**Heavy-lift hexacopter frame**

**Who it is for**
- Small firms that build survey and cargo drones. They order the frame from a catalogue and add motors, propellers, antennas and payload themselves.
- They want it wired as far as the motors and ready to take packs. Mid-priced: cost matters, but not above strength.

**Volume**
- 300 a year.

**Must fit**
- Six flat-based motors, 50 mm across, on M4 screws on a 37 mm circle, with 30-inch propellers. Each gives up to 150 N and draws 20 A in hover, 65 A for ten seconds.
- Four battery packs, 205 × 92 × 65 mm, 2.5 kg, 22.2 V, 22 Ah. The motors run at 44.4 V.
- Two antenna tubes, 25 mm.
- Payload on four M4 screws, 196 × 90 mm, under the belly.

**Targets**
- Payload 19 kg; take-off mass up to 40 kg, of which motors and propellers are 4 kg.
- Mass with electronics and packs: 14.7 kg.
- Propeller tips at least 30 mm apart; everything within a 2.6 m circle.
- Packs down by hand, without tools. No piece larger than 850 × 750 × 650 mm.
- 350 mm clear height under the payload mount.
- Survives a touchdown at 1 m/s at 40 kg, level or on one side first.

**Use and safety**
- Flown outdoors in light rain and dust.
- Packs are changed in the field without tools.
- It must be impossible to put a rotor where its direction of rotation is wrong.
- A short in one motor's supply may stop that rotor only.
- A person beside the drone, and the radio link, can each cut all six rotors without the flight controller.

The designer's answer:

**What the loads come to**

Six rotors at 150 N lift 900 N, and 40 kg weighs 392 N, so there is 2.3 times the thrust needed to hover. Thirty-inch propellers are 762 mm across. In a hexagon, neighbouring rotors stand as far apart as they are from the centre, so a 30 mm tip gap needs a radius of at least 792 mm. The 2.6 m circle would allow 919 mm, but each millimetre adds bending, so I take 800 mm. The gap is then 38 mm at the arms' height and about 35 mm at the propellers, which lean inward a little on rising arms.

The hard landing holds ½ × 40 × 1² = 20 J. If the legs give about 9 mm, 20 J = ½ F s makes 4,400 N, or 1,100 N on each of four struts. With one side taking it all I estimate 1,600 N a strut. Both figures need a drop test.

**Arms that come off in the field**

The body has to fit in 850 × 750 mm, so the arms must fold or come off near a radius of 400 mm. I put the joint at 371 mm. A joint at the hull's edge, at 282 mm, would raise the bending from 150 × 0.429 = 64 N m to 78 N m.

Folding loses on room. From that joint to the pod's outer edge is 481 mm. Folded down, the pod would hit the ground, since the arm leaves the body about 444 mm up. Folded up, it would stand over 900 mm high. Folded sideways, it would run past the next hinge, 371 mm away. So the arms plug in.

A turned spigot, 50 mm across, slides 50 mm into a turned socket with 0.08 mm of play. It bears on two lands about 40 mm apart, so 64 N m becomes 1.6 kN on each, and the thread is spared most of it. A captive collar on a 58 × 1.5 mm stub trapezoidal thread pulls the spigot's shoulder against the socket. That thread bears dirt and daily use better than a fine V. A spring leaf clicks over 18 teeth in the collar and must be pressed before it will undo. The key slot is turned 60 degrees at every second station, so an arm stands upright only where a rotor of its hand belongs. With that key alone a wrong arm would still go in, its rotor tilted by 60 degrees. So a second key stands 90 degrees from the first for one hand, and 120 degrees to the other side for the other. A wrong arm stops 10.5 mm short. There neither the plug, which mates over the last 9.5 mm, nor the collar's thread, which needs the last 6.8 mm, can take hold. A connector with two power and two signal contacts mates as the arm goes home.

That connector settles where the speed controllers go. In the hull, each arm would need three motor phases through its joint, and six controllers would heat a closed body. In the pods, two supply contacts are enough, and each controller sits on an aluminium cover in the rotor's wash.

The arm's skin and pod are one moulding in glass-filled nylon, 1.2 mm thick along the tube, over a bought carbon tube of 30 × 28 mm. Near the pod the skin has about 20,000 mm⁴ at some 6 GPa, or 120 N m². The tube has 9,600 mm⁴ at perhaps 70 GPa, or 670 N m². Nylon alone would be far too soft there. The motor stands on a milled aluminium seat, so its screws and heat go into metal. Four screws from below clamp cover, pillars and seat together. The arms rise by 2.5 degrees.

**A flat frame inside a thin skin**

The arms' moments meet in the body. At a radius of 190 mm each arm brings 150 × 0.61 = 92 N m. A single 7075 plate with fingers 48 mm wide would need nearly 5 mm to stay under 480 MPa. Two plates of 1.2 mm, with 52.6 mm between their middles, do it with half the metal. At the rivets, where a forked finger is narrowest, 1,605 N on 21 mm² is 75 MPa, even without help from the bonded root. Six folded brackets join the plates and take the shear. A 5 mm post at each corner stops the compressed plate from bowing. Unequal thrust stresses the rings more; I estimate a little over 200 MPa with one rotor stopped.

Body, plates and arms laid up in carbon would save about 2 kg. They also need hours of lay-up and cure for each drone, which doesn't suit a mid-priced frame. I choose formed ABS, 1.1 mm, bonded over the riveted frame, and pay in mass.

**Packs, hatch and power**

Laid flat two by two, the packs need 410 × 184 mm, and their corners would foul the tapered nose. On edge they need 268 × 205 mm and lift straight out. Straps hold them on a slotted deck. The hatch turns 100 degrees on concealed goosenecks under the nose; two sprung balls hold it open. Two quarter-turn catches shut it on a foam gasket.

Two packs in series, twice in parallel, give 44.4 V. In hover each string gives 60 A. One board beneath the deck feeds six arms, each through its own 80 A fuse and MOSFET. On it a 200 A main fuse links the two packs of each string, which would otherwise have only the packs' own cut-outs. It carries the 195 A of full thrust. When an arm is shorted, each string gives half the current, and a fuse of the same kind with 200 / 80 = 2.5 times the rating needs about 2.5² times the heat to melt. So the main fuse takes about 2² × 2.5² = 25 times as long as the arm's.

A latching button under the tail, or the receiver's switched output, turns off all six MOSFETs. The button is 0.22 m from the middle, and the propellers sweep out to 1.18 m, so once they turn nobody can reach it safely. A pocket transmitter therefore comes in the box, for a person outside the ring. A receiver of its own, beside the flight controller, works the same MOSFETs. It stops them only on command, never on a lost signal, or the drone would fall once it flew out of range. Leads run through the hollow roots and arms. A service loop in each pod lets the cover hang clear while the motor is screwed on.

**Legs**

Two carbon skids carry four bowed 6061-T6 struts, 30 × 1.2 mm. The worst section is at the mouth of the upper socket, 101 mm inboard of the skid. There 1,100 × 101 / 752 mm³ = 148 MPa, plus 7 MPa of compression. On one skid the sum is 225 MPa, against a yield of 240. A 25 mm tube of the same wall would see over 310 MPa. The sockets bolt through the belly into two extruded cross beams, which also carry the deck and the payload. I make the beams stronger than the struts, because a leg, which is a skid with its two struts, can be changed: two bolts hold it.

**How it is made at 300 a year**

Arms and roots run to 1,800 a year, leg sockets and skid tees to 1,200, so moulds pay. The arm's mould needs a long core, held at both ends so that it doesn't bend. Couplings are turned from thick tube. Plates and brackets are laser-cut, decks and belly plate routed from laminate. The shells are vacuum formed with 3 degrees of draft. The hinge bracket, lug guards and seam strips are printed, as their numbers are small. Rivets, screws, connectors, controllers, tubes and packs are bought.

**Assembly and service**

The floor frame gets its brackets, beams and arm roots, then the upper plate. The lower shell is bonded on, then board, leads and deck go in, and the upper shell closes the body. Legs, arms, packs and hatch follow. Arms and packs need no tools. The body doesn't come apart again. The deck is 246 mm across its ears and the opening there at most 230 mm, so the deck would have to come out tilted. Board repair is the weak side of this layout: if the deck can't be tilted out of the first body, its ears must be changed.

**Check against the brief**

- Motor, pack, antenna and payload interfaces: met. The seats have M4 holes on 37 mm and a 95.5 mm floor for the 50 mm motors, the deck takes the packs in 268 × 205 mm, the masts are bored 25.2 mm for 25 mm tubes, and the payload's M4 threads stand on 196 × 90 mm.
- Motor current: 20 A in hover and 65 A for ten seconds, within the arm plugs' 45 A and 90 A at peak; their heat is to be tested.
- Payload: 190 N on four M4 threads is 48 N each in hover. In the hard touchdown it is 4,400 / 40 × 19 / 4 = 520 N each; to be tested.
- Take-off mass: about 17 + 4 + 19 = 40 kg by estimate, with no margin; to be tested on the scales. The builder's antennas aren't in that sum, so the frame must lose their weight.
- Mass with packs: missed by about 2.3 kg, the price of sheet and nylon. The buyer must say whether to accept it or pay for carbon, which wins back only about 2 kg of it.
- Tip gap about 35 mm and circle 2.36 m: met.
- Largest piece, the body on its legs, about 748 × 675 × 573 mm; loose arms 530 mm long: met as drawn, without antennas. Their tubes are glued in, so the height holds only with tubes up to about 180 mm long.
- Packing down and pack change by hand: met. An arm needs its leaf pressed and 4.5 turns of its collar; the packs need two catches, their straps and their plugs undone.
- Clear height: 387 mm under the screw heads, against 350; met.
- Level touchdown: strut at 155 of 240 MPa; to be tested.
- Touchdown on one side: missed so far. The strut has little left, and the lower plate's lugs may reach yield at their surface. There is no damper: either one is added, or the struts get a thicker wall. The lugs need doublers, still to be sized. These must reach past the lugs' roots, where the wall brackets' flanges already lie on the plate. A drop test must follow.
- Rain and dust: gasket, seals and drains are there; to be tested.
- Wrong rotor position: missed in part. The arms meet it, as the second key stops a wrong one 10.5 mm short, upright or tilted. The builder decides the rest, and there a mistake is still possible: two of a motor's three plugs swapped turn it the other way. So the manual has each finished arm first prove its direction without a propeller, and only then be given one of the same hand. That doesn't make a mistake impossible, so the buyer must say whether it is enough.
- A short in one arm: missed in part. Its fuse isolates it long before a string's main fuse would act; to be tested. But the packs' own cut-outs may open sooner still, and then one short stops all six rotors. How long they must wait has to be worked out from the arm fuse's curve and the packs' short-circuit current, and agreed with the packs' maker.
- Both stops: they are independent of the flight controller; to be tested. The button lies 1.18 - 0.22 = 0.96 m inside the edge of the propellers' ring, so once they turn it is not safe to use. A person beside the drone then has the pocket transmitter, and the pilot has the radio link.
- Price: not costed, so mid-priced isn't shown; parts and labour have to be priced.

Two more places need watching. In fast forward flight the seat and pod run at about 0.9 of their fatigue strength, by estimate. A break there drops the drone, so both must be thickened, by an amount still to be worked out. With one rotor stopped at 40 kg, the belly's skin is close to wrinkling. Whether the frame holds without it has to be calculated; if not, the skin must be thicker.

**Legs, lugs, pods and cut-outs still open**

The model that follows has no damper or thicker struts, no doublers on its lugs, no thicker seat or pod, and no set delay in its packs' cut-outs. These hold up its release, and so do the buyer's answers on the mass and on the rotor check. The weight that they add must be saved elsewhere, as the 40 kg are used up.

design.py (build123d, millimetres) builds the pieces and their assembly, and ends with product, the parts list, where each made piece names the folder of its shop programs. Its other words: bodies: what moves as one, the first standing still; joins: how the copies of a body hold; joints: a tree, each at 0 in the pose drawn; after: joints that move first; holds_by: the pair that keeps a setting, or hand, or load; flexible: thin and springy; stops: copies that meet at the end of a range; followers: pushed along until they touch; cables: drawn only; order: each copy with the way it comes from, and how far; show: about six seconds of the product at work; comes_out: pulls right out; bends: pressed aside as the other moves; part_of: the larger machine; limbs: a latch, tab or flap that bends as part of its piece; carries: the load of its use; yearly: how many are made in a year; spec: the ratings, loads, sizes and flows of such a product; drives: what moves each axis; tools: tool points with their payload. Part 1 of 4:

FILE: design.py
"""Heavy-lift hexacopter airframe: a white shell on a riveted frame, six plug-in arms with open motor seats, two skids."""
import math
from functools import cache

from build123d import *


# Layout. The tail points to +x; the heights of the body count from the shell's parting plane.
DATUM = 440  # parting plane above the floor
ROTOR_R = 800
ARM_ANGLES = (30, 90, 150, 210, 270, 330)
DIHEDRAL = 2.5
PAYLOAD_KG, PEAK_THRUST = 19, 150  # kg under the belly; N on each pod
BOND, THIN_BOND = 0.2, 0.15  # glue lines

SKIN, SKIN_DRAFT, PARTING_GAP = 1.1, 3, 0.09  # each half stops short of the parting, for the glue
STUB_R, STUB_W, STUB_TAPER = 282, 70, 15
STUB_TRIM = 10  # formed this much longer, then cut open
SLAB_H, SLAB_CORNER, SLAB_ROUND, SLAB_BLEND = 30, 7, 5, 3
SIDE_BLOCK = (143, 199)  # tip of the block behind each side stub
SHOULDER = [(-266, 0), (-261, 35), (-248, 75), (-228, 108), (-200, 138), (-163, 168), (-133, 191), (-106, 199), (-76, 194),
            (-30, 183), (15, 172), (72, 159), (134, 146), (192, 134), (228, 115), (253, 80), (265, 42), (268, 0)]
SEAM = [(-211, 0), (-209, 20), (-203, 42), (-195, 63), (-185, 83), (-171, 99), (-150, 108), (-115, 114), (-76, 118),
        (-30, 120), (15, 121), (72, 121), (130, 118), (180, 111), (214, 99), (236, 78), (247, 42), (249, 0)]
SHOULDER_Z, SHOULDER_ROUND = 52, 7
RIM_Z, RIM_OUT, RIM_ROUND = 76.4, 3, 4
RIM_IN = 6  # ledge under the hatch; the packs lift straight out past it
BELLY_Z, BELLY_ROUND = 50, 8
DRAIN_X = 215  # a hole at nose and tail
STRIP_H, STRIP_T, STRIP_END = 12, 1, 272  # joining strips inside the seam, from stub to stub; they are pressed to the skin as the cement sets
MAST_R, MAST_FOOT_D, MAST_NECK_D, MAST_BOSS_Z, MAST_ROUND = 252, 43, 37, 61, 2.8
MAST_TOP_Z, MAST_HEAD_D, MAST_SHANK_D = 72, 31, 27
MAST_BORE, MAST_FLOOR = 25.2, 1.5  # a 25 mm antenna tube is bonded in
COAX_D, COAX_WAY = 8, 13  # a blind grommet, pierced for the antenna's lead, and its room below

# Hatch
GASKET_T, GASKET_SQUEEZE, GASKET_OUT, GASKET_IN = 3, 1, 0.5, 5.5  # soft closed-cell EPDM
HATCH_Z = RIM_Z + GASKET_T - GASKET_SQUEEZE
HATCH_WALL, HATCH_LEAN, HATCH_CREASE, CROWN_R = 1.2, 28, 14, 420
CROWN = [(-240, 71), (-176, 93), (-112, 110), (-48, 122), (16, 130), (80, 133), (144, 128), (208, 107), (272, 67)]  # x, z
CATCH_AT, CATCH_LEDGE = (217, 70), 4  # pivot; from there to the straight edge that the cam takes
KEEPER_FROM, KEEPER_W, KEEPER_T = 185, 9, 1  # stiffens the rim where the cams bear
DETENT, DETENT_W, HATCH_PUSH = 0.6, 5.6, 0.05  # a locked cam lies in this notch; to leave it, it draws the hatch so many degrees into the gasket
TONGUE_X, TONGUE_L, TONGUE_T, TONGUE_FOOT, TONGUE_IN, TONGUE_PLAY = 230, 12, 4, 26, 6, 0.4  # holds the hatch's tail sideways
CATCH_TURN, CATCH_LUG_R, CATCH_LUG_D, CATCH_TRACK_W, CATCH_TRACK_DEEP = 90, 7, 2.8, 3, 1.2  # a lug under the lever stops at each end of its track
KEEPER_Z = RIM_Z - SKIN - BOND / 2 - KEEPER_T
BUSH_D, BUSH_FLANGE_D, BUSH_FLANGE_T = 10, 15, 1.5
BUSH_BORE, BUSH_LAND_D, BUSH_LAND_L = 7.2, 6.9, 4  # stepped to the stem's draft
LEVER_L, LEVER_W, LEVER_H, LEVER_HUB_D, STEM_D, STEM_SQUARE = 22, 6, 4, 11, 7, 5
CATCH_RING, CATCH_RING_GAP = 2, 1.55  # cord of the ring that seals and brakes the stem, and its room
CAM_L, CAM_W, CAM_T, CAM_POINT_L, CAM_TIP_W, CAM_LAND, CAM_RAMP = 20, 12, 2, 6, 2, 0.4, 30
CAM_FLANK = [(CAM_L - CAM_POINT_L, -CAM_W / 2), (CAM_L, -CAM_TIP_W / 2)]
TAPPING_D, TAPPING_L, TAPPING_PILOT, WASHER_T = 2.9, 9.5, 2.3, 0.8

# Concealed hinge, sized for 50 N on the open hatch's end
HINGE_X, HINGE_Z, HATCH_OPEN = -230, 52, 100
NECK_R, NECK_DEEP, NECK_T, NECK_W, NECK_ROUND, KNUCKLE_D = 46.5, 11, 3, 40, 5, 13
RIBS = [(-170, 16), (-70, 10)]  # x of each cross rib, and the gooseneck's depth there
CROSS_RIB, LAP_DEEP, LAP_W = (130, 11), 5.5, NECK_T + 2 * THIN_BOND
PIN_D, PIN_HEAD_D, PIN_HEAD_T, PIN_GROOVE_D, PIN_GROOVE_W, PIN_TIP = 5, 8, 1.5, 4, 0.75, 2
STOP_R, STOP_SEAT, CHEEK_R, CHEEK_T, HINGE_LIP, HINGE_PLAY, PIN_HOLE = 34, 1, 7.5, 4, 3.5, 0.5, 5.3
CHEEK_WINDOW = (-203, 39, 30)  # x, z, diameter
STAY_ANGLE, STAY_SEAT, STAY_BOSS, STAY_GAP = 12, 2.5, (12, 9), 0.15  # two ball plungers hold the hatch open with 1.3 N m
PLUNGER_D, PLUNGER_PITCH, PLUNGER_L, PLUNGER_BALL, PLUNGER_STROKE = 6, 1, 14, 3.5, 1
INSERT_D, INSERT_L = 7, 8  # heat-set, for each plunger
PIN_GRIP = NECK_W + 2 * (HINGE_PLAY + CHEEK_T) + 0.4

PLATE_T, WEB_T = 1.2, 1  # the web is bent over a radius of its thickness
FRAME_Z = 25.7  # the two plates lie this far above and below the parting, which leaves 2 for the rivets' heads
RING_IN, RING_OPEN, RING_OUT = 161, 162, 178  # to the flats of the hexagon: inside the lower plate, inside the upper, outside
RING_SIDE, RING_SLOPE, RING_NOSE, RING_WAIST = 190, 15, 230, 35  # no beam crosses the upper plate, so it is widened toward its corners, which unequal thrust bends
RING_OPENING, OPENING_ROUND = [(RING_OPEN, 48), (148, 102), (75, 144), (0, 168)], 20  # a quarter of it
FINGER_W, FINGER_END, FINGER_BLEND, LUG_W = 48, 277.5, 60, 18
FINGER_HOLE_R, FINGER_HOLE_D, FORK_W = 212, 26, 22  # a finger is forked from there on, unless a mast stands on it
CORNER_R, CORNER_POST_D, CORNER_THREAD_L, CORNER_PILOT_L = 190, 5, 7, 9  # a post ties the two plates at each corner, so that neither can bow out
WEB_AT, WEB_L, WEB_FLANGE, WEB_RIVET_AT, WEB_RIVETS = 177, 122, 14, 169.5, (-55, -32, -10, 10, 32, 55)
WEB_WINDOW, WEB_PITCH, WEB_WINDOWS = (22, 28, 10), 30, 4
WING_L, WING_H, WING_ANGLE, WING_HOLE_AT, WING_HOLE_D = 65, 36, 60, 23, 22  # each end of a wall bracket is bonded along an arm root, and takes its shear
BEAM_W, BEAM_FLANGE, BEAM_FLOOR_T, BEAM_WEB_T, BEAM_FLANGE_T, BEAM_ROUND = 58, 14, 1.5, 1.4, 2.8, 0.8  # extruded; it is stronger than the struts, which can be changed
BEAM_END, BEAM_SKEW, BEAM_LEAN = 139, 17, 10  # its ends are sawn to follow the frame's flats and the belly's wall
BEAM_WINDOW_D, BEAM_WINDOWS, BEAM_HOLE_D, BEAM_HOLE_PITCH = 25, (-95, 95), 10, 24
FLANGE_X = 34.5  # rivets and posts, from the beam's middle
SMALL_RIVET, BIG_RIVET, RIVET_PLAY = 3.2, 4, 0.1
POST_D, POST_L, POST_Y, REST_Y = 4.2, 14, 109, 45  # self-clinching standoffs under the deck
CLINCH_HOLE, PAYLOAD_Y = 5.4, 45  # payload mount: four M4 on 196 x 90
OUTLET_AT, OUTLET_HOLE = (-40, -100), 16  # a blind grommet in the belly, for the payload's leads
BUTTON_AT, BUTTON_HOLE = (215, 45), 12.2  # the stop button, outside on the belly
GUIDE_X, GUIDE_Y, GUIDE_HOLE, GUIDE_TAB, GUIDE_BLEND = 151, 29, 18, 24, 3  # the packs' leads pass the support ring in grommets
BAY_ROOM = 9  # from the packs' corners to the support ring
SHELF_X = 210  # the support ring carries the flight controller between the tail's fingers
DECK_L, DECK_W, DECK_T, DECK_EAR = 272, 204, 3, 14
DECK_SLOT, DECK_SLOT_PITCH, DECK_SLOTS = (128, 17), 22, 11
FENCE, FENCE_TAB, FENCE_PLAY, FENCE_RIM = (30, 10), 20, 2.5, 3  # one at each end of each pack, let into the deck
BELLY_T, BELLY_W, BELLY_WAIST, BELLY_WINDOW, BELLY_WINDOWS = 1, 260, 86, (34, 40), (-94, 0, 94)
M3_HOLE, M4_HOLE = 3.4, 4.5
FLOOR_Z = SKIN - BELLY_Z
BEAM_TOP = -FRAME_Z - PLATE_T
DECK_Z = BEAM_TOP - BEAM_FLANGE_T + POST_L
RING_TOP = FRAME_Z + PLATE_T
BEAM_H = BEAM_TOP - FLOOR_Z
FLANGE_UNDER = BEAM_H - BEAM_FLANGE_T
BEAM_HOLES = [BEAM_HOLE_PITCH * k for k in range(-2, 3)]

# Arm root; x runs outward from the end of the stub
ROOT_L, ROOT_BLEND, ROOT_D = 75, 44, 57
ROOT_H, ROOT_CORNER = 2 * (SLAB_H - SKIN - BOND), SLAB_ROUND - SKIN - BOND  # it fills the stub's end, all but the glue line
ROOT_W = round(STUB_W - 2 * (SKIN + BOND) / math.cos(math.radians(STUB_TAPER)), 1)
ROOT_BAND, TANG_L, TANG_W, TANG_CORNER, ROOT_WALL = 4, 54, 64, 5, 1.6
ROOT_CORE_D, ROOT_CORE_Z, ROOT_ROOM_END = 50.8, 2.4, (42, 0.6, 52, 46, 21)  # the last: x, z, wide, high, corner
ROOT_RIVET_X, ROOT_RIVET_Y = (-45, -13), 17.5  # the tang is bonded to both plates, and riveted as well
ROOT_RIVETS = [(x, s * ROOT_RIVET_Y) for x in ROOT_RIVET_X for s in (-1, 1)]
RIVET_PAD, RIVET_PAD_W, BACKING_W, BACKING_T = 3, 10, 9, 0.8  # the wall under the rivets, and the strip that they are set on
CORE_DRAFT = 0.6

# Arm coupling
COLLAR_D, COLLAR_L, COLLAR_GAP, COLLAR_EDGE = 62, 29, 0.3, 0.5
THREAD_D, THREAD_PITCH, THREAD_ANGLE, COLLAR_TURNS = 58, 1.5, 30, 4.5  # stub trapezoidal thread, which bears dirt and daily use
THREAD_DEPTH, THREAD_TIP, THREAD_PLAY, THREAD_LASH = 0.7, 0.6, 0.3, 0.06  # play on the diameter; lash: taken up when tight
LIP_D, THREAD_FROM, THREAD_RELIEF, THREAD_RUN_OUT, NOSE_Z, FLANGE_Z, FLANGE_T, FLANGE_BORE = 58.6, 10, 4.8, 1.2, 16, 18.5, 2, 52.2
SEAL_FROM, SEAL_W, SEAL_ROOT_D, SEAL_CORD = 1.2, 2.8, 55, 2  # a greased O-ring, squeezed 10 %, keeps dirt from the thread
SKIRT_D, SKIRT_RELIEF_D, TEETH, TEETH_L, TOOTH_H = 57.8, 60, 18, 2.8, 1  # a ratchet in the collar's skirt
TOOTH_GAP, TOOTH_RAMP = (-3.2, 3.8), 10  # degrees
LOCK_T, LOCK_W, LOCK_TIP_W, LOCK_L, LOCK_TAPER = 0.5, 8, 3, 23, (4, 11)  # its pawl: a leaf under the arm, pressed flat to undo the collar
LOCK_Z, LOCK_RIVETS, LOCK_LIFT, LOCK_BEND_R = 50, (6, 14), 3.2, 4  # its bend; from there to the two rivets that also pin the arm; degrees
SOCKET_L, SOCKET_D, SOCKET_BORE, SOCKET_MOUTH, SOCKET_LIP_D, SOCKET_SEAT = 41.5, 52.4, 50, 1, 45, 2.5
DOWEL_D, DOWEL_L, DOWEL_Z, DOWEL_R, DOWEL_ANGLES = 3, 6, -37, 23, (-30, 30)  # they pin the socket in the root, from below
SPIGOT_L, SPIGOT_PLAY, SPIGOT_SHOULDER_D, SPIGOT_BORE, SPIGOT_SEAT = 50, 0.08, 56, 46.8, 6
WAIST_D, TIP_LAND, TIP_RAMP, WAIST_RAMP, WAIST_TO = 48.4, 2, 7, 2, 1.5  # relieved between two lands; the tip's is too short to wedge
RIB_D, RIB_FROM, RIB_TO, TAIL_L, TAIL_BORE = 43, 4.5, 10.5, 42, 49.2
KEY_D, KEY_L, KEY_Z, KEY_PLAY, KEY_END_PLAY = 4, 6, 7.5, 0.06, 0.3  # it finds its slot before the plug meets its socket; the slot ends clear of the seal's groove
KEY_TURN = 60  # at the underside for rotors of one hand, turned this far for the other, so that an arm stands upright only where its rotor belongs
SECOND_KEY, SECOND_PLAY = (90, -120), 0.3  # degrees from the first key, for either hand: it keeps a wrong arm out, and fits loosely
CARRIER_D, CARRIER_T, CARRIER_SEAT_D, CARRIER_TAB, CARRIER_NOTCH = 47.4, 1.5, 47.6, 24.5, 3.2  # its tab lies in a slot in line with the key
PLUG_BODY, PLUG_FLANGE, PLUG_NOSE, POLE_PITCH = (12, 23), (16, 30), (9, 20), 11  # XT90 (2+2)
PLUG_NOSE_ROUND = 2
PLUG_SEAL, PLUG_SEAL_ROUND, PLUG_SEAL_T = (27, 38), 11, 8  # foam, squeezed to 5.5 between the two flanges
LEAD_IN = 0.4
SPIGOT_END = NOSE_Z - SPIGOT_L
ROOT_SEAT_D, ROOT_SEAT_L = SOCKET_D + 2 * BOND, SOCKET_L + 0.5
THREAD_ROOT_D = THREAD_D - 2 * THREAD_DEPTH
THREAD_RELIEF_D = THREAD_ROOT_D - 0.2
NUT_BORE, NUT_ROOT_D = THREAD_ROOT_D + THREAD_PLAY, THREAD_D + THREAD_PLAY
SOCKET_GROOVE_Z = THREAD_FROM - THREAD_RUN_OUT  # where each groove begins, on +x
COLLAR_GROOVE_Z = SOCKET_GROOVE_Z - THREAD_PITCH / 2 + THREAD_LASH
SOCKET_CARRIER_Z = SOCKET_SEAT - SOCKET_L  # the two faces that look at each other
SPIGOT_CARRIER_Z = SPIGOT_END + SPIGOT_SEAT - CARRIER_T

ARM_FROM, ARM_TO, ARM_D, ARM_TIP_D, ARM_WALL, ARM_MOUTH_D = 103, 452, 56, 35, 1.2, 52
SPAR_D, SPAR_BORE, SPAR_L, SPAR_SEAT, SPAR_FUNNEL, SPAR_RING_T = 30, 28, 372, 26, 10, 1.5  # bonded in the arm's tip and in two rings in the spigot
FLARE = [(452, 35, 35), (460, 35.6, 35), (466, 40, 36), (470, 46, 36.5), (479, 60, 37)]  # along the arm, wide, high
FLARE_CORE_D, FLARE_CORE_AT = 3, (468.8, 17.8, 5)  # two pins core the flare out from below
POD_X = round((ROTOR_R - STUB_R) / math.cos(math.radians(DIHEDRAL)), 1)
POD_D, POD_TOP, POD_DEEP, POD_BELLY, POD_DRAFT, POD_ROUND = 105, 21.5, 24, 36, 0.6, 0.8  # belly: radius of the bowl's side
POD_WALL, SEAT_OUT, SEAT_D, SEAT_DEPTH, SEAT_T = 1.5, 102, 95.5, 3, 1  # the seat is a piece of its own, in aluminium
SHAFT_HOLE, MOTOR_CIRCLE, MOTOR_HOLES = 10, 37, 8  # flat-based outrunner on M4 screws
VENT_IN, VENT_OUT, VENT_ANGLE, VENT_STEP, VENT_ROUND = 29, 40.5, 24, 41, 1.5
VENT_TURNS = [end + k * VENT_STEP for end in (0, 180) for k in (-1, 0, 1)]
POD_WINDOW_D, POD_WINDOW_W = 79, 64  # the controller drops through the floor with its plug and the loops of its leads
BOSSES = [(x, y) for x in (-13, 13) for y in (-36.5, 36.5)]  # the seat stands on four pillars and is screwed down through them
BOSS_D, SEAT_LUG_H, SEAT_SCREW_L, SEAT_THREAD_L = 6.5, 6.7, 40, 5.5
SPIDER_H, SPIDER_D, SPIDER_BORE = 1.5, 52, 27.5  # a ring with eight spokes under the seat's floor carries the rotor's hub moment
SPIDER_REACH, SPIDER_SPOKE_W, SPIDER_ROUND, SPIDER_ROOT_R = 47, 7, 6.5, 0.5
COVER_D, COVER_T, COVER_SLOT, COVER_SLOT_X = 84, 0.8, (22, 4), 36
ARM_SLOPE = (ARM_D - ARM_TIP_D) / 2 / (ARM_TO - ARM_FROM)
SEAT_UNDER = POD_TOP - SEAT_DEPTH - SEAT_T
TAIL_Z = ARM_FROM - ROOT_L
TAIL_D, TAIL_END = ARM_MOUTH_D - 2 * THIN_BOND, TAIL_Z + TAIL_L
SPAR_END = ROOT_L + FLANGE_Z + SPAR_L

# Legs, sized for a touchdown at 1 m/s with 40 kg: 1,100 N on each strut when level, 1,600 N when one skid takes it all
SKID_Y, SKID_L, SKID_D, SKID_BORE, SLEEVE_D, SLEEVE_L, CAP_D, CAP_L = 252, 620, 20, 18, 30, 108, 25, 7
STRUT_X, STRUT_D, STRUT_WALL = 98, 30, 1.2  # one section from end to end
STRUT_FOOT, STRUT_BOW, STRUT_ANGLE, STRUT_HEAD = 50, 330, 45, 78
TEE_L, TEE_D, TEE_END_D, TEE_NECK_D, TEE_H, TEE_PLUG_L, TEE_WALL = 56, 24, 23, 21, 21, 24, 2
BARREL_BORE = STRUT_D + 0.1
BARREL_L, BARREL_D, BARREL_FLATS, BARREL_FLOOR = 72, 34.8, 34.2, 2  # across its mouth
BOLT_AT, BOLT_HOLE, BOLT_L = 40, 4.2, 45  # a bolt across the flats pins the strut and takes up its play
FOOT_T, FOOT_W, FOOT_Y, FOOT_BOLTS = 4.4, 57, (60, 130), [(x, y) for x in (-22.5, 22.5) for y in (70, 118)]
GUSSET_T, GUSSET_AT, GUSSET_TO, HEEL_TO = 3.2, (15.4, -7), -8, -64  # two ribs beside each inboard screw, and one beside each outboard screw
SLEEVE_GRIP = 0.6  # sleeves and plugs are drawn free: this much too tight
SKID_Z = SLEEVE_D / 2
BOW = math.radians(STRUT_ANGLE)
STRUT_TOP_Y = SKID_Y - STRUT_BOW * (1 - math.cos(BOW)) - STRUT_HEAD * math.sin(BOW)
STRUT_TOP_Z = SKID_Z + TEE_H + STRUT_FOOT + STRUT_BOW * math.sin(BOW) + STRUT_HEAD * math.cos(BOW)
UNDER_Z = DATUM - BELLY_Z - BELLY_T

# Electrics
BOARD_L, BOARD_W, BOARD_T, BOARD_CORNER, BOARD_LIFT, BOARD_HOLES, BOARD_HOLE = 104, 140, 2, 6, 16, (90, 72), 3.2
BOARD_Z = FLOOR_Z + BOARD_LIFT
SUPPLY_VOLTS, HOVER_AMPS, PAYLOAD_AMPS = 44.4, 20, 5  # to each arm at 40 kg; to the payload
OUTLET, OUTLET_PITCH, OUTLET_PINS = (16, 23, 12), 25, [(-12, s * POLE_PITCH / 2, 3.5) for s in (-1, 1)] + [(x, 0, 0.8) for x in (-13.5, -10.5)]  # x, y, diameter
TERMINAL, TERMINAL_X, TERMINAL_PITCH, TERMINAL_GRID, TERMINAL_PIN, PIN_PLAY = (10, 10, 6), 42, 15, 4.435, 1.6, 0.25  # Wuerth REDCUBE, M4
LUG_L, LUG_D, LUG_PALM, LUG_T, LUG_SLEEVE_L, LUG_SLEEVE_T = 20, 6.5, 9, 1.2, 14, 0.5
LUG_AXIS, LUG_NECK = LUG_D / 2 - 0.1, LUG_L / 2 + 1  # the barrel's height over the palm's underside; where the palm ends in it
GUARD_T, GUARD_FINS, GUARD_FLOOR, GUARD_H, GUARD_FOOT, GUARD_PLAY = 1.2, (36, 64), (48, 71), 13, (8, 2), 0.1  # from x, to x; the foot's width and thickness
LINK_AT, KILL_AT, STOP_AT, POCKET_AT = (45, -52), (45, 61), (45, 51), (45, -61)  # the signal sockets on the board
PACK, PACK_GAP, PACK_SOCKET_Y, PACK_PLUG, PACK_HANDLE = (65, 205, 92), 4, 64, (28, 24, 16), (56, 20, 17)
PACK_POLES = {"red": POLE_PITCH / 2, "black": -POLE_PITCH / 2}  # along the pack's own x
PACK_Z = DECK_Z + DECK_T
PACK_LEAD, TIED_PITCH, TIE_Z = 6.4, 6.5, 19  # 8 AWG; each pair is tied under its grommet, against a pull
SPACER = (2, 180, 70)  # foam between the two packs of a pair
PAIR_W = 2 * PACK[0] + SPACER[0]
PACK_X = [(PACK_GAP + PACK[0]) / 2, (PACK_GAP - PACK[0]) / 2 + PAIR_W]
PAIR_X = sum(PACK_X) / 2
BAY = (PACK_GAP + 2 * PAIR_W, PACK[1])
FENCE_Y = PACK[1] / 2 + FENCE_PLAY + DECK_T / 2
FENCES = [(sx * x, sy * FENCE_Y) for x in PACK_X for sx in (-1, 1) for sy in (-1, 1)]
STRAP_Y, STRAP_W, STRAP_T = 87, 20, 1.2
PILOT, PILOT_X, DAMPER_T = (44.3, 94.5, 17.3), 197, 3
RECEIVER, RECEIVER_Y = (47, 26, 15), 63
ESC, ESC_X, ESC_SCREWS, ESC_PLUG, ESC_PLUG_Z = (34, 62, 16), 7, 48, (12, 23, 14), 9  # it stands outboard on its cover, which leaves room for its leads

# Places
BODY = Pos(0, 0, DATUM)
RISE = Rot(0, -DIHEDRAL, 0)
STATIONS = [BODY * Rot(0, 0, a) * Pos(STUB_R, 0, 0) for a in ARM_ANGLES]
COUPLING = RISE * Pos(ROOT_L, 0, 0) * Rot(0, 90, 0)  # its -x is up
FLIP = Rot(180, 0, 0)
SIDES = [Rot(0, 0, a - 30) for a in ARM_ANGLES]  # the six flats of the frame
SEAM_SIDES = [side * Rot(0, 0, -90) for side in SIDES]
BEAM_RIVETS = [(-FLANGE_X, 134), (-FLANGE_X, 147), (FLANGE_X, 103)]  # from the beam's middle; +x is outboard
SHARED_RIVET = tuple((Pos(-STRUT_X, 0, 0) * SIDES[1] * Pos(WEB_RIVET_AT, WEB_RIVETS[0], 0)).position)[:2]  # it takes a wall bracket as well
GUIDES = [(sx * GUIDE_X, sy * GUIDE_Y) for sx in (1, -1) for sy in (-1, 1)]
BEAM_POSTS = [(-FLANGE_X, POST_Y), (FLANGE_X, REST_Y)]
BEAM_NUTS = [*FOOT_BOLTS, (0, PAYLOAD_Y)]
OUTLETS = [Rot(0, 0, end) * Pos(k * OUTLET_PITCH, BOARD_W / 2) * Rot(0, 0, 90) for end in (0, 180) for k in (1, 0, -1)]  # on the board, one for each arm
TERMINALS = [Rot(0, 0, end) * Pos(TERMINAL_X, (k - 1.5) * TERMINAL_PITCH) for end in (0, 180) for k in range(4)]  # plus and minus of each pack in turn
ONTO_X, ONTO_Y = Rot(0, 90, 0), Rot(-90, 0, 0)  # turn a piece's z that way
UP = (Align.CENTER, Align.CENTER, Align.MIN)
DOWN = (Align.CENTER, Align.CENTER, Align.MAX)


def tan(degrees):
    return math.tan(math.radians(degrees))


def both_ends(points):
    return [(x, s * y) for x, y in points for s in (-1, 1)]


def both_beams(points):
    return [(s * (STRUT_X + x), y) for x, y in both_ends(points) for s in (-1, 1)]


def level(part, z):
    """The edges that lie in the plane at height z."""
    return [e for e in part.edges() if all(abs((e @ t).Z - z) < 0.01 for t in (0, 0.3, 0.6, 1))]


def turned(points):
    """A piece of revolution about z from its half section, (diameter, z)."""
    with BuildPart() as piece:
        with BuildSketch(Plane.XZ):
            Polygon(*[(d / 2, z) for d, z in points], align=None)
        revolve(axis=Axis.Z)
    return piece.part


# ---------------------------------------------------------------- shell and hatch

def contour(half, z, inset=0):
    """A smooth closed outline through one half's points and their mirror image."""
    points = [Vector(x, y, z) for x, y in half] + [Vector(x, -y, z) for x, y in half[-2:0:-1]]
    around = zip(points[-1:] + points, points, points[1:] + points[:1])
    points = [p + (b - a).normalized().cross(Vector(0, 0, 1)) * inset for a, p, b in around]
    return Wire([Edge.make_spline(points, periodic=True, parameters=list(range(len(points) + 1)))])


def flank(angle, r, side):
    """A point in plan on the flank of a stub."""
    return tuple(Vector(r, side * (STUB_W / 2 + (STUB_R - r) * tan(STUB_TAPER))).rotate(Axis.Z, angle))[:2]


def slab(wall, foot):
    """The flat star of six stubs and two side blocks."""
    end = STUB_R + STUB_TRIM
    half = [flank(30, 170, -1), flank(30, end, -1), flank(30, end, 1), flank(30, 220, 1), SIDE_BLOCK,
            flank(90, 180, -1), flank(90, end, -1), flank(90, end, 1), flank(90, 150, 1),
            flank(150, 170, -1), flank(150, end, -1), flank(150, end, 1), flank(150, 170, 1)]
    with BuildPart() as star:
        with BuildSketch(Plane.XY.offset(foot)) as plan:
            Polygon(*half, *[(x, -y) for x, y in half[::-1]], align=None)
            fillet(plan.vertices(), SLAB_CORNER)
            offset(amount=-wall - foot * tan(SKIN_DRAFT))
        extrude(amount=SLAB_H - wall - foot, taper=SKIN_DRAFT)
        fillet(star.faces().sort_by(Axis.Z)[-1].edges(), SLAB_ROUND - wall)
    return star.part


def hull(wall, foot, height, *above):
    """The slab with the shoulder's outline rising through it, blended where they meet; wall gives the inner face."""
    low = foot - 10
    rings = [contour(SHOULDER, low, wall + low * tan(SKIN_DRAFT)), contour(SHOULDER, height, wall + height * tan(SKIN_DRAFT)), *above]
    tower, star = Solid.make_loft(rings, ruled=True), slab(wall, foot - 5)
    with BuildPart() as body:
        add([tower, star])
        split(bisect_by=Plane.XY.offset(foot))
        fillet([e for e in new_edges(tower, star, combined=body.part) if e.bounding_box().max.Z > foot + 1], SLAB_BLEND + wall)
    return body.part


def upper_form(wall=0, foot=0):
    with BuildPart() as body:
        add(hull(wall, foot, SHOULDER_Z - wall / 2, contour(SEAM, RIM_Z - wall, wall / 2 - RIM_OUT)))
        with Locations(*[(0, y, SLAB_H - wall) for y in (-MAST_R, MAST_R)]):
            Cone(MAST_FOOT_D / 2 - wall, MAST_NECK_D / 2 - wall, MAST_BOSS_Z - SLAB_H, align=UP)
        fillet(level(body.part, MAST_BOSS_Z - wall), MAST_ROUND - wall)
        fillet([e for e in body.edges(Select.ALL).filter_by(GeomType.CIRCLE) if abs(e.radius - MAST_FOOT_D / 2 + wall) < 0.01], MAST_ROUND + wall)
        fillet(level(body.part, SHOULDER_Z - wall / 2), SHOULDER_ROUND - wall)
        fillet(level(body.part, RIM_Z - wall), RIM_ROUND - wall)
    return body.part


def lower_form(wall=0, foot=0):
    with BuildPart() as body:
        add(hull(wall, foot, BELLY_Z - wall))
        fillet(level(body.part, BELLY_Z - wall), BELLY_ROUND - wall)
        mirror(about=Plane.XZ, mode=Mode.REPLACE)  # turned over, it meets the upper half edge to edge
    return body.part


def skin(outer, inner):
    """The wall between two forms that stand on one plane."""
    (outer_rim, *outside), (inner_rim, *inside) = (form.faces().sort_by(Axis.Z) for form in (outer, inner))
    return Solid(Shell([*outside, *inside, Face(outer_rim.outer_wire(), [inner_rim.outer_wire()])]))


def stub_ends():
    with BuildPart() as ends:
        with PolarLocations(STUB_R + STUB_TRIM, len(ARM_ANGLES), ARM_ANGLES[0]):
            Box(2 * STUB_TRIM, 2 * STUB_W, 3 * SLAB_H)
    return ends.part


@cache
def crown(wall=0):
    """All that lies under the hatch's top: one arc, swept along the back."""
    half = SEAM[10][1] + 15
    drop = CROWN_R - math.sqrt(CROWN_R**2 - half**2)
    sections = []
    for x, z in CROWN:
        left, top, right = (x, -half, z - wall - drop), (x, 0, z - wall), (x, half, z - wall - drop)
        sections.append(Wire([Edge.make_three_point_arc(left, top, right), *Wire.make_polygon([right, (x, half, 0), (x, -half, 0), left], close=False).edges()]))
    return Solid.make_loft(sections)


@cache
def hatch_form(wall=0, foot=HATCH_Z):
    low, high = HATCH_Z - 20, HATCH_Z + 60
    inset = [wall / math.cos(math.radians(HATCH_LEAN)) + (z - HATCH_Z) * tan(HATCH_LEAN) for z in (low, high)]
    with BuildPart() as body:
        add(Solid.make_loft([contour(SEAM, low, inset[0]), contour(SEAM, high, inset[1])], ruled=True))
        add(crown(wall), mode=Mode.INTERSECT)
        fillet([e for e in body.edges() if e.length > 100 and (e @ 0.5).Z > low + 1], HATCH_CREASE - wall)
        split(bisect_by=Plane.XY.offset(foot))
    return body.part


@cache
def catch_plane(side=1):
    """On the glue line over the hatch's skin at a catch: z stands square to it, x points down its slope."""
    at, normal = max(crown().find_intersection_points(Axis((CATCH_AT[0], side * CATCH_AT[1], 0), (0, 0, 1))), key=lambda hit: hit[0].Z)
    return Plane(at + normal * THIN_BOND, normal * normal.Z - Vector(0, 0, 1), normal)


def ledge_plane(side=1):
    """Under the keeper at the straight edge which that catch takes; x points outward."""
    at, normal = catch_plane(side).origin, catch_plane(side).z_dir
    out = Vector(normal.X, normal.Y).normalized()
    return Plane(Vector(at.X, at.Y, KEEPER_Z) + out * CATCH_LEDGE, out, (0, 0, 1))


def cam_depth():
    return -catch_plane().to_local_coords(ledge_plane().origin).Z


def hatch_opening(inset=RIM_IN, ledge=0):
    with BuildSketch() as opening:
        add(Face(contour(SEAM, 0, inset)))
        with Locations(*[Pos(0, 0, -KEEPER_Z) * ledge_plane(s).location * Pos(-ledge, 0) for s in (-1, 1)]):
            Rectangle(30, 150, align=(Align.MIN, Align.CENTER), mode=Mode.SUBTRACT)
    return opening.sketch


def make_upper_shell():
    with BuildPart() as shell:
        add(skin(upper_form(0, PARTING_GAP), upper_form(SKIN, PARTING_GAP)))
        add(stub_ends(), mode=Mode.SUBTRACT)
        extrude(Pos(0, 0, RIM_Z - 5) * hatch_opening(), 10, dir=(0, 0, 1), mode=Mode.SUBTRACT)
        with Locations(*[(0, y, MAST_BOSS_Z) for y in (-MAST_R, MAST_R)]):
            Cylinder(MAST_SHANK_D / 2 + BOND, 10, mode=Mode.SUBTRACT)
    return shell.part


def make_lower_shell():
    """Belly up, as it is formed."""
    with BuildPart() as shell:
        add(skin(lower_form(0, PARTING_GAP), lower_form(SKIN, PARTING_GAP)))
        add(stub_ends(), mode=Mode.SUBTRACT)
        with BuildSketch(Plane.XY.offset(BELLY_Z)):
            with Locations(*both_beams(BEAM_NUTS), (-DRAIN_X, 0), (DRAIN_X, 0)):
                Circle(M4_HOLE / 2)
            with GridLocations(*BOARD_HOLES, 2, 2):
                Circle(M3_HOLE / 2)
            for (x, y), d in ((BUTTON_AT, BUTTON_HOLE), (OUTLET_AT, OUTLET_HOLE)):
                with Locations((x, -y)):
                    Circle(d / 2)
        extrude(amount=5, both=True, mode=Mode.SUBTRACT)
    return shell.part


@cache
def seam_band():
    """The upper half of a strip all round the seam, on the glue line inside the skin."""
    with BuildPart() as band:
        for wall, mode in ((SKIN + BOND / 2, Mode.ADD), (SKIN + BOND / 2 + STRIP_T, Mode.SUBTRACT)):
            add(hull(wall, 0, SHOULDER_Z).split(Plane.XY.offset(STRIP_H / 2), Keep.BOTTOM), mode=mode)
    return band.part


def seam_strip(side):
    """It laps both halves of the shell between two stubs; +y faces out."""
    end = Vector(0, STRIP_END).rotate(Axis.Z, ARM_ANGLES[0])
    reach = STRIP_END / math.cos(math.radians(ARM_ANGLES[0]))
    with BuildPart() as strip:
        add(SEAM_SIDES[side].inverse() * seam_band())
        with BuildSketch():
            Polygon((0, 0), (-end.X, end.Y), (0, reach), (end.X, end.Y), align=None)
        extrude(amount=STRIP_H, mode=Mode.INTERSECT)
        mirror(about=Plane.XY)
    return strip.part


def make_tail_strip():
    return seam_strip(0)


def make_rear_strip():
    return seam_strip(1)


def make_front_strip():
    return seam_strip(2)


def make_nose_strip():
    return seam_strip(3)


def make_hatch():
    with BuildPart() as hatch:
        add(skin(hatch_form(), hatch_form(HATCH_WALL)))
        with Locations(*[catch_plane(s).location for s in (-1, 1)]):
            Cylinder(BUSH_D / 2 + BOND / 2, 8, mode=Mode.SUBTRACT)
    return hatch.part


def make_gasket():
    with BuildPart() as gasket:
        extrude(Face(contour(SEAM, 0, -GASKET_OUT), [contour(SEAM, 0, GASKET_IN)]), GASKET_T, dir=(0, 0, 1))
    return gasket.part


def make_keeper():
    """A notch in each ledge keeps its cam; a fork at the tail takes the hatch's tongue."""
    with BuildPart() as keeper:
        with BuildSketch():
            add(Face(contour(SEAM, 0)))
            add(hatch_opening(KEEPER_W, DETENT), mode=Mode.SUBTRACT)
            split(bisect_by=Plane.YZ.offset(KEEPER_FROM))
            with Locations(*[Pos(0, 0, -KEEPER_Z) * ledge_plane(s).location * Pos(-DETENT, 0) for s in (-1, 1)]):
                Trapezoid(DETENT_W + 4 * DETENT, 2 * DETENT, 45, rotation=-90, mode=Mode.SUBTRACT)
            with Locations((TONGUE_X - TONGUE_L / 3, 0)):
                RectangleRounded(1.5 * TONGUE_L, TONGUE_FOOT, 3, align=(Align.MIN, Align.CENTER))
            with Locations((TONGUE_X, 0)):
                Rectangle(TONGUE_L + 4, TONGUE_T + TONGUE_PLAY, mode=Mode.SUBTRACT)
        extrude(amount=KEEPER_T, dir=(0, 0, 1))
    return keeper.part


def make_hatch_tongue():
    """Bonded under the hatch's tail; its wedge finds the keeper's fork."""
    tip, top = KEEPER_Z - TONGUE_IN, HATCH_Z + TONGUE_FOOT
    with BuildPart() as tongue:
        with BuildSketch(Plane.YZ.offset(TONGUE_X)):
            half = [(TONGUE_T / 8, tip), (TONGUE_T / 2, KEEPER_Z - 1), (TONGUE_T / 2, HATCH_Z + 2), (TONGUE_FOOT / 2, HATCH_Z + TONGUE_L), (TONGUE_FOOT / 2, top)]
            Polygon(*half, *[(-y, z) for y, z in half[::-1]], align=None)
        extrude(amount=TONGUE_L / 2, both=True)
        add(crown(HATCH_WALL + BOND / 2), mode=Mode.INTERSECT)
    return tongue.part


def mast_liner_sections():
    """Outside and inside, from the foot that stands on the support ring: diameter, z."""
    c, (boss, top) = LEAD_IN, (z - RING_TOP for z in (MAST_BOSS_Z + BOND / 2, MAST_TOP_Z))
    outside = [(MAST_SHANK_D - 2 * c, 0), (MAST_SHANK_D, c), (MAST_SHANK_D, boss), (MAST_HEAD_D, boss), (MAST_HEAD_D, top - c), (MAST_HEAD_D - 2 * c, top)]
    inside = [(COAX_D, 0), (COAX_D, MAST_FLOOR), (MAST_BORE, MAST_FLOOR), (MAST_BORE, top - c), (MAST_BORE + 2 * c, top)]
    return outside, inside


def make_mast_liner():
    outside, inside = mast_liner_sections()
    return turned(outside + inside[::-1])


def catch_bush_outside():
    c, end = LEAD_IN, round(BOND / 2 - cam_depth(), 1)
    return [(BUSH_D - 2 * c, end), (BUSH_D, end + c), (BUSH_D, 0), (BUSH_FLANGE_D, 0), (BUSH_FLANGE_D, BUSH_FLANGE_T - c), (BUSH_FLANGE_D - 2 * c, BUSH_FLANGE_T)]


def make_catch_bush():
    """The lever's track is milled in its flange, from +x round to +y."""
    outside = catch_bush_outside()
    end = outside[0][1]
    with BuildPart() as bush:
        add(turned([*outside, (BUSH_BORE, BUSH_FLANGE_T), (BUSH_BORE, end + BUSH_LAND_L), (BUSH_LAND_D, end + BUSH_LAND_L), (BUSH_LAND_D, end)]))
        with BuildSketch(Plane.XY.offset(BUSH_FLANGE_T)):
            SlotArc(CenterArc((0, 0), CATCH_LUG_R, 0, CATCH_TURN, mode=Mode.PRIVATE), CATCH_TRACK_W)
        extrude(amount=CATCH_TRACK_DEEP, dir=(0, 0, -1), mode=Mode.SUBTRACT)
    return bush.part


def lever_outside():
    under = BUSH_FLANGE_T + CATCH_RING_GAP
    foot = STEM_D / 2 - (cam_depth() + under) * tan(CORE_DRAFT)
    with BuildPart() as lever:
        with Locations((0, 0, -cam_depth())):
            Box(STEM_SQUARE, STEM_SQUARE, CAM_T - 0.2, align=DOWN)  # drives the cam
            Cylinder(foot, 2 * CAM_T, mode=Mode.INTERSECT)
            Cone(foot, STEM_D / 2, cam_depth() + under, align=UP)
        with BuildSketch(Plane.XY.offset(under)) as plan:
            Circle(LEVER_HUB_D / 2)
            with Locations((LEVER_L / 2, 0)):
                SlotOverall(LEVER_L, LEVER_W)
            fillet(plan.vertices().filter_by(lambda v: abs(v.Y) > 1).group_by(Axis.X)[0], 2)
        extrude(amount=LEVER_H, taper=1)
        fillet(lever.faces().sort_by(Axis.Z)[-1].edges(), 1)
        with Locations((CATCH_LUG_R, 0, under)):
            Cylinder(CATCH_LUG_D / 2, CATCH_RING_GAP + CATCH_TRACK_DEEP - 0.2, align=DOWN)
    return lever.part


def lever_pilot():
    """For the cam's screw; it cores the stem as well."""
    deep = cam_depth() + CAM_T + BUSH_FLANGE_T + CATCH_RING_GAP + LEVER_H / 4
    with BuildPart() as pilot:
        with Locations((0, 0, -cam_depth() - CAM_T + 0.2)):
            Cone(TAPPING_PILOT / 2, TAPPING_PILOT / 2 - deep * tan(CORE_DRAFT), deep, align=UP)
    return pilot.part


def make_catch_lever():
    with BuildPart() as lever:
        add(lever_outside())
        add(lever_pilot(), mode=Mode.SUBTRACT)
    return lever.part


def make_catch_cam():
    """Either flank of the point meets the keeper's edge squarely, and its ramp draws the hatch down by up to 1.6."""
    with BuildPart() as cam:
        with BuildSketch():
            half = [(0, -CAM_W / 2), *CAM_FLANK]
            Polygon(*half, *[(x, -y) for x, y in half[::-1]], align=None)
            Circle(CAM_W / 2)
            Rectangle(STEM_SQUARE + 0.3, STEM_SQUARE + 0.3, mode=Mode.SUBTRACT)
        extrude(amount=CAM_T)
        for side in (-1, 1):
            start, end = (Vector(x, side * y, CAM_LAND) for x, y in CAM_FLANK)
            split(bisect_by=Plane(start, z_dir=Vector(0, 0, 1).rotate(Axis((0, 0, 0), end - start), side * CAM_RAMP)), keep=Keep.BOTTOM)
    return cam.part


@cache
def rib_plane(x):
    """On the glue line under the hatch's back: z stands square to the skin, x runs toward the tail."""
    at, normal = max(crown(HATCH_WALL + BOND / 2).find_intersection_points(Axis((x, 0, 0), (0, 0, 1))), key=lambda hit: hit[0].Z)
    return Plane(at, (normal.Z, 0, -normal.X), (normal.X, 0, normal.Z))


HINGE = Plane((HINGE_X, 0, HINGE_Z), (1, 0, 0), (0, -1, 0))
STOP_ANGLE = math.degrees(math.asin(((NECK_DEEP + PIN_D) / 2 - STOP_SEAT) / STOP_R)) - 90  # of its seat in the spoke, with the hatch shut


def make_gooseneck():
    """About the hinge's axis: a spoke, a bow round the rim, and a spine that is bonded under the hatch."""
    side = Plane(HINGE.origin + (0, NECK_W / 2, 0), HINGE.x_dir, HINGE.z_dir)
    room = side.to_local_coords(section(crown(HATCH_WALL + BOND / 2), side, mode=Mode.PRIVATE).face())
    (front, front_deep), (rear, rear_deep) = ((rib_plane(x), deep) for x, deep in RIBS)
    inner, outer = NECK_R - NECK_DEEP / 2, NECK_R + NECK_DEEP / 2

    def flat(plane, x, z):
        return tuple(HINGE.to_local_coords(plane.from_local_coords((x, 0, z))))[:2]

    spine = [flat(front, -35, -front_deep), flat(front, 0, -front_deep), flat(rear, 3 * NECK_T, -rear_deep), flat(rear, 3 * NECK_T, 9), flat(front, -35, 9)]
    with BuildPart() as neck:
        with BuildSketch() as profile:
            Circle(outer)
            with Locations((-NECK_DEEP / 2, 0)):
                Rectangle(2 * outer, 3 * outer, align=(Align.MIN, Align.CENTER), mode=Mode.INTERSECT)
            Polygon(*spine, align=None)
            Circle(inner, mode=Mode.SUBTRACT)
            add(room, mode=Mode.INTERSECT)
            Rectangle(NECK_DEEP, NECK_R, align=(Align.CENTER, Align.MAX))
            Circle(KNUCKLE_D / 2)
            fillet([profile.vertices().sort_by_distance(at)[0] for at in ((NECK_DEEP / 2, -inner), (outer, NECK_DEEP))], NECK_ROUND)
            with Locations((0, 0), Vector(STOP_R, 0).rotate(Axis.Z, STOP_ANGLE)):
                Circle(PIN_HOLE / 2, mode=Mode.SUBTRACT)
            with PolarLocations(NECK_R, 1, STAY_ANGLE - HATCH_OPEN):
                Circle(STAY_SEAT / 2, mode=Mode.SUBTRACT)
            for rib in (front, rear):
                Polygon(*[flat(rib, s * LAP_W / 2, z) for s, z in ((-1, 1), (-1, -LAP_DEEP), (1, -LAP_DEEP), (1, 1))], align=None, mode=Mode.SUBTRACT)
        extrude(amount=NECK_T, dir=(0, 0, 1))
    return neck.part


def make_hatch_rib():
    """Halved over both goosenecks, it spreads their force across the hatch; its top lies at y = 0."""
    with BuildPart() as rib:
        with BuildSketch() as profile:
            Circle(CROWN_R, align=(Align.CENTER, Align.MAX))
            Rectangle(*CROSS_RIB, align=(Align.CENTER, Align.MAX), mode=Mode.INTERSECT)
            fillet(profile.vertices().group_by(Axis.Y)[0], 3)
            with Locations(*[(s * (NECK_W - NECK_T) / 2, BOND / 2 - LAP_DEEP) for s in (-1, 1)]):
                Rectangle(LAP_W, CROSS_RIB[1], align=(Align.CENTER, Align.MAX), mode=Mode.SUBTRACT)
        extrude(amount=NECK_T)
    return rib.part


def hinge_pins():
    """The pivot, and the stop that the goosenecks' spokes meet: x, z."""
    angle = math.radians(HATCH_OPEN + STOP_ANGLE)
    return [(HINGE_X, HINGE_Z), (HINGE_X + STOP_R * math.cos(angle), HINGE_Z + STOP_R * math.sin(angle))]


STAY_AT = (HINGE_X + NECK_R * math.cos(math.radians(STAY_ANGLE)), HINGE_Z + NECK_R * math.sin(math.radians(STAY_ANGLE)))  # x, z


def make_hinge_bracket():
    """Two cheeks on two lips that straddle the frame, so that the hatch's moment only shears their rivets."""
    (pivot, stop), inner, top = hinge_pins(), WEB_FLANGE - WEB_AT, RING_TOP + HINGE_LIP
    with BuildPart() as bracket:
        with BuildSketch(Plane.XZ) as cheek:
            Polygon((inner, -top), (inner, top + 3), (stop[0] + CHEEK_R, stop[1] + CHEEK_R), (stop[0] - CHEEK_R, stop[1] + CHEEK_R),
                    (pivot[0] - 1.6 * CHEEK_R, pivot[1] + CHEEK_R / 2), (-RING_OUT - CHEEK_R, -top), align=None)
            fillet(cheek.vertices().filter_by_position(Axis.Y, HINGE_Z, RIM_Z), CHEEK_R)
            Rectangle(2 * (RING_OUT + HINGE_PLAY), 2 * RING_TOP, mode=Mode.SUBTRACT)
            with Locations(pivot, stop):
                Circle(PIN_HOLE / 2, mode=Mode.SUBTRACT)
            with Locations(CHEEK_WINDOW[:2]):
                Circle(CHEEK_WINDOW[2] / 2, mode=Mode.SUBTRACT)
        extrude(amount=NECK_W / 2 + HINGE_PLAY + CHEEK_T, both=True)
        with Locations((STAY_AT[0], 0, STAY_AT[1])):
            Cylinder(STAY_BOSS[0] / 2, NECK_W + 2 * STAY_BOSS[1], rotation=(90, 0, 0))
            Cylinder(INSERT_D / 2, NECK_W + 2 * STAY_BOSS[1], rotation=(90, 0, 0), mode=Mode.SUBTRACT)
        with BuildSketch(Plane.XZ):
            Rectangle(4 * RING_OUT, 2 * RIM_Z)
            Rectangle(2 * (RING_OUT + HINGE_PLAY), 2 * top, mode=Mode.SUBTRACT)
        extrude(amount=NECK_W / 2 + HINGE_PLAY, both=True, mode=Mode.SUBTRACT)
        with Locations(*[(-WEB_RIVET_AT, y) for y in WEB_RIVETS[2:4]]):
            Hole((SMALL_RIVET + RIVET_PLAY) / 2)
    return bracket.part


# ---------------------------------------------------------------- inner frame

def channel(width, height):
    """The section of a U bent from sheet, its back on the x axis."""
    with BuildSketch() as section:
        RectangleRounded(width, 2 * height + 10, 2 * WEB_T, align=(Align.CENTER, Align.MIN))
        with Locations((0, WEB_T)):
            RectangleRounded(width - 2 * WEB_T, 2 * height, WEB_T, align=(Align.CENTER, Align.MIN), mode=Mode.SUBTRACT)
        Rectangle(2 * width, height, align=(Align.CENTER, Align.MIN), mode=Mode.INTERSECT)
    return section.sketch

def frame_ring(outline, opening, forked):
    """A ring with the six fingers and the holes that both plates share."""
    with BuildSketch() as ring:
        add(outline)
        with PolarLocations(RING_OUT, 6, ARM_ANGLES[0]):
            Rectangle(FINGER_END - RING_OUT, FINGER_W, align=(Align.MIN, Align.CENTER))
        fillet([v for v in ring.vertices() if Vector(v).length < FINGER_END], FINGER_BLEND)
        with Locations(*[Rot(0, 0, a) * Pos(FINGER_END, 0) for a in forked]):
            SlotCenterToCenter(2 * (FINGER_END - FINGER_HOLE_R), FORK_W, mode=Mode.SUBTRACT)
        fillet([v for v in ring.vertices() if Vector(v).length > FINGER_END], 5)
        with BuildSketch(mode=Mode.SUBTRACT) as bay:
            add(opening)
            fillet(bay.vertices(), OPENING_ROUND)
        with PolarLocations(STUB_R, 6, ARM_ANGLES[0]):
            with Locations(*ROOT_RIVETS):
                Circle((BIG_RIVET + RIVET_PLAY) / 2, mode=Mode.SUBTRACT)
        with PolarLocations(CORNER_R, 6, ARM_ANGLES[0]):
            Circle(M3_HOLE / 2, mode=Mode.SUBTRACT)
        with PolarLocations(WEB_RIVET_AT, 6):
            with Locations(*[(0, t) for t in WEB_RIVETS]):
                Circle((SMALL_RIVET + RIVET_PLAY) / 2, mode=Mode.SUBTRACT)
    return ring.sketch


def make_floor_frame():
    outline, opening = (RegularPolygon(r, 6, major_radius=False, rotation=30) for r in (RING_OUT, RING_IN))
    with BuildPart() as plate:
        with BuildSketch():
            for x, y in both_beams(BEAM_RIVETS[::2]):  # lugs for the cross beams
                with Locations((x, y + math.copysign(LUG_W, y))):
                    SlotCenterToCenter(2 * LUG_W, LUG_W, rotation=90)
            RegularPolygon(RING_IN + 3, 6, major_radius=False, rotation=30, mode=Mode.INTERSECT)
            add(frame_ring(outline, opening, ARM_ANGLES))
            with Locations(*both_beams(BEAM_RIVETS)):
                Circle((SMALL_RIVET + RIVET_PLAY) / 2, mode=Mode.SUBTRACT)
        extrude(amount=PLATE_T)
    return plate.part


def make_support_ring():
    outside = [*[(x, RING_SIDE - abs(x) * tan(RING_SLOPE)) for x in (SHELF_X, 0, -RING_NOSE)], (-RING_OUT, RING_WAIST)]
    inside = RING_OPENING + [(-x, y) for x, y in RING_OPENING[-2::-1]]
    outline, opening = (Polygon(*half, *[(x, -y) for x, y in half[::-1]], align=None) for half in (outside, inside))
    with BuildPart() as plate:
        with BuildSketch() as ring:
            add(frame_ring(outline, opening, [a for a in ARM_ANGLES if a % 180 != 90]))  # the masts stand on the other two fingers
            RectangleRounded(BAY[0] + 2 * BAY_ROOM, BAY[1] + 2 * BAY_ROOM, BAY_ROOM, mode=Mode.SUBTRACT)
            with Locations(*[(x + math.copysign(2, x), y) for x, y in GUIDES]):
                SlotCenterToCenter(4, GUIDE_TAB)
            fillet([v for v in ring.vertices() if abs(abs(v.X) - RING_OPEN) < 0.01 and abs(v.Y) < GUIDE_Y + GUIDE_TAB / 2], GUIDE_BLEND)
            with Locations(*GUIDES):
                Circle(GUIDE_HOLE / 2, mode=Mode.SUBTRACT)
            with GridLocations(0, 2 * FINGER_HOLE_R, 1, 2):
                Circle(FINGER_HOLE_D / 2, mode=Mode.SUBTRACT)
            with GridLocations(0, 2 * MAST_R, 1, 2):
                Circle(COAX_WAY / 2, mode=Mode.SUBTRACT)
        extrude(amount=PLATE_T)
    return plate.part


def make_corner_post():
    """Tapped M3 at both ends; it stands about its middle."""
    with BuildPart() as post:
        Cylinder(CORNER_POST_D / 2, FRAME_Z, align=UP)
        with Locations((0, 0, FRAME_Z)):
            Cylinder(1.5, CORNER_THREAD_L, align=DOWN, mode=Mode.SUBTRACT)
            Cylinder(1.25, CORNER_PILOT_L, align=DOWN, mode=Mode.SUBTRACT)
        mirror(about=Plane.XY)
    return post.part


# Where the bracket's inner face meets the face of a wing that lies against the tang, from the bracket's middle
WING_FROM = (WEB_AT - WEB_T) * tan(90 - WING_ANGLE) - (TANG_W + BOND) / 2 / math.sin(math.radians(WING_ANGLE))


def make_wall_bracket():
    """A shear web between the two plates, with a wing folded outward at each end; it lies on its back, along x."""
    corner, along = Vector(WING_FROM, WEB_T), Vector(1, 0).rotate(Axis.Z, -WING_ANGLE)
    across = along.rotate(Axis.Z, -90) * WEB_T
    inner = Vector(WING_FROM - WEB_T * tan(WING_ANGLE / 2), 0)
    with BuildPart() as web:
        with BuildSketch(Plane.XZ) as wing:
            Polygon((0, 0), inner, corner + along * WING_L + across, corner + along * WING_L, corner, (0, WEB_T), align=None)
            for at, radius in ((inner, WEB_T), (corner, 2 * WEB_T)):
                fillet(wing.vertices().sort_by_distance(at)[0], radius)
        extrude(amount=WING_H / 2, both=True)
        hole = corner + along * WING_HOLE_AT
        with Locations(Pos(hole.X, 0, hole.Y) * Rot(0, WING_ANGLE, 0)):
            Cylinder(WING_HOLE_D / 2, 4 * WEB_T, mode=Mode.SUBTRACT)
        mirror(about=Plane.YZ)
        with BuildSketch(Plane.YZ):
            add(channel(2 * FRAME_Z, WEB_FLANGE))
        extrude(amount=WEB_L / 2, both=True)
        with BuildSketch():
            with GridLocations(WEB_PITCH, 0, WEB_WINDOWS, 1):
                RectangleRounded(*WEB_WINDOW)
        extrude(amount=WEB_T, mode=Mode.SUBTRACT)
        with BuildSketch(Plane.XZ):
            with Locations(*[(t, WEB_AT - WEB_RIVET_AT) for t in WEB_RIVETS]):
                Circle((SMALL_RIVET + RIVET_PLAY) / 2)
        extrude(amount=FRAME_Z, both=True, mode=Mode.SUBTRACT)
    return web.part


def beam_outline():
    """The section of the extruded hat, its floor on the x axis."""
    w = BEAM_W / 2
    half = [(w, 0), (w, FLANGE_UNDER), (w + BEAM_FLANGE, FLANGE_UNDER), (w + BEAM_FLANGE, BEAM_H), (w - BEAM_WEB_T, BEAM_H), (w - BEAM_WEB_T, BEAM_FLOOR_T)]
    with BuildSketch() as section:
        Polygon(*half, *[(-x, z) for x, z in half[::-1]], align=None)
        fillet(section.vertices(), BEAM_ROUND)
    return section.sketch


def beam_drillings():
    """The holes in floor and flanges: places, diameter, and the height of the face that is drilled."""
    return [([(0, y) for y in BEAM_WINDOWS], BEAM_WINDOW_D, BEAM_FLOOR_T), (both_ends(BEAM_NUTS), CLINCH_HOLE, BEAM_FLOOR_T),
            (both_ends([*BEAM_RIVETS, SHARED_RIVET]), SMALL_RIVET + RIVET_PLAY, BEAM_H), (both_ends(BEAM_POSTS), POST_D, BEAM_H)]


def make_cross_beam():
    """A hat section along y that takes the legs, the payload and the deck."""
    with BuildPart() as beam:
        extrude(Plane.XZ * beam_outline(), BEAM_END + BEAM_W, both=True)
        for end in (-1, 1):
            split(bisect_by=Plane((0, end * BEAM_END, 0), z_dir=(tan(BEAM_SKEW), end, -tan(BEAM_LEAN))), keep=Keep.BOTTOM)
        with BuildSketch():
            for points, d, _ in beam_drillings():
                with Locations(*points):
                    Circle(d / 2)
        extrude(amount=BEAM_H, mode=Mode.SUBTRACT)
        with BuildSketch(Plane.YZ):
            with Locations(*[(y, BEAM_H / 2) for y in BEAM_HOLES]):
                Circle(BEAM_HOLE_D / 2)
        extrude(amount=BEAM_W, both=True, mode=Mode.SUBTRACT)
    return beam.part


DECK_SCREWS = both_beams(BEAM_POSTS[:1])


def make_deck():
    with BuildPart() as deck:
        with BuildSketch() as plan:
            RectangleRounded(DECK_L, DECK_W, 2)
            with GridLocations(DECK_L, 2 * STRAP_Y, 2, 2):  # the straps lie in these notches
                RectangleRounded(DECK_L - BAY[0] + 1, STRAP_W + 4, 2, mode=Mode.SUBTRACT)
            with Locations(*DECK_SCREWS):
                SlotOverall(2 * DECK_EAR, DECK_EAR - 2, rotation=90)
            with Locations(*FENCES):
                RectangleRounded(FENCE[0] + 4, DECK_T + 2 * FENCE_RIM, 2)
            fillet([v for v in plan.vertices() if abs(abs(v.Y) - DECK_W / 2) < 0.01 and abs(v.X) < DECK_L / 2 - 3], 1.6)
            with Locations(*FENCES):
                SlotOverall(FENCE_TAB + 2 * DECK_T, DECK_T + BOND, mode=Mode.SUBTRACT)
            with GridLocations(0, 2 * STRAP_Y, 1, 2):
                SlotOverall(STRAP_W + 5, PACK_GAP + 2, rotation=90, mode=Mode.SUBTRACT)
            with GridLocations(DECK_SLOT_PITCH, 0, DECK_SLOTS, 1):
                SlotOverall(*DECK_SLOT, rotation=90, mode=Mode.SUBTRACT)
            with GridLocations(2 * PAIR_X, 2 * STRAP_Y - 10, 2, 2):
                SlotOverall(100, DECK_SLOT[1], mode=Mode.SUBTRACT)
            with Locations(*DECK_SCREWS):
                Circle(M3_HOLE / 2, mode=Mode.SUBTRACT)
        extrude(amount=DECK_T)
    return deck.part


def make_fence():
    """Stops a pack along its length; its shoulders lie on y = 0."""
    with BuildPart() as fence:
        with BuildSketch() as profile:
            Rectangle(*FENCE, align=(Align.CENTER, Align.MIN))
            fillet(profile.vertices().group_by(Axis.Y)[-1], DECK_T)
            Rectangle(FENCE_TAB, DECK_T, align=(Align.CENTER, Align.MAX))
        extrude(amount=DECK_T)
    return fence.part
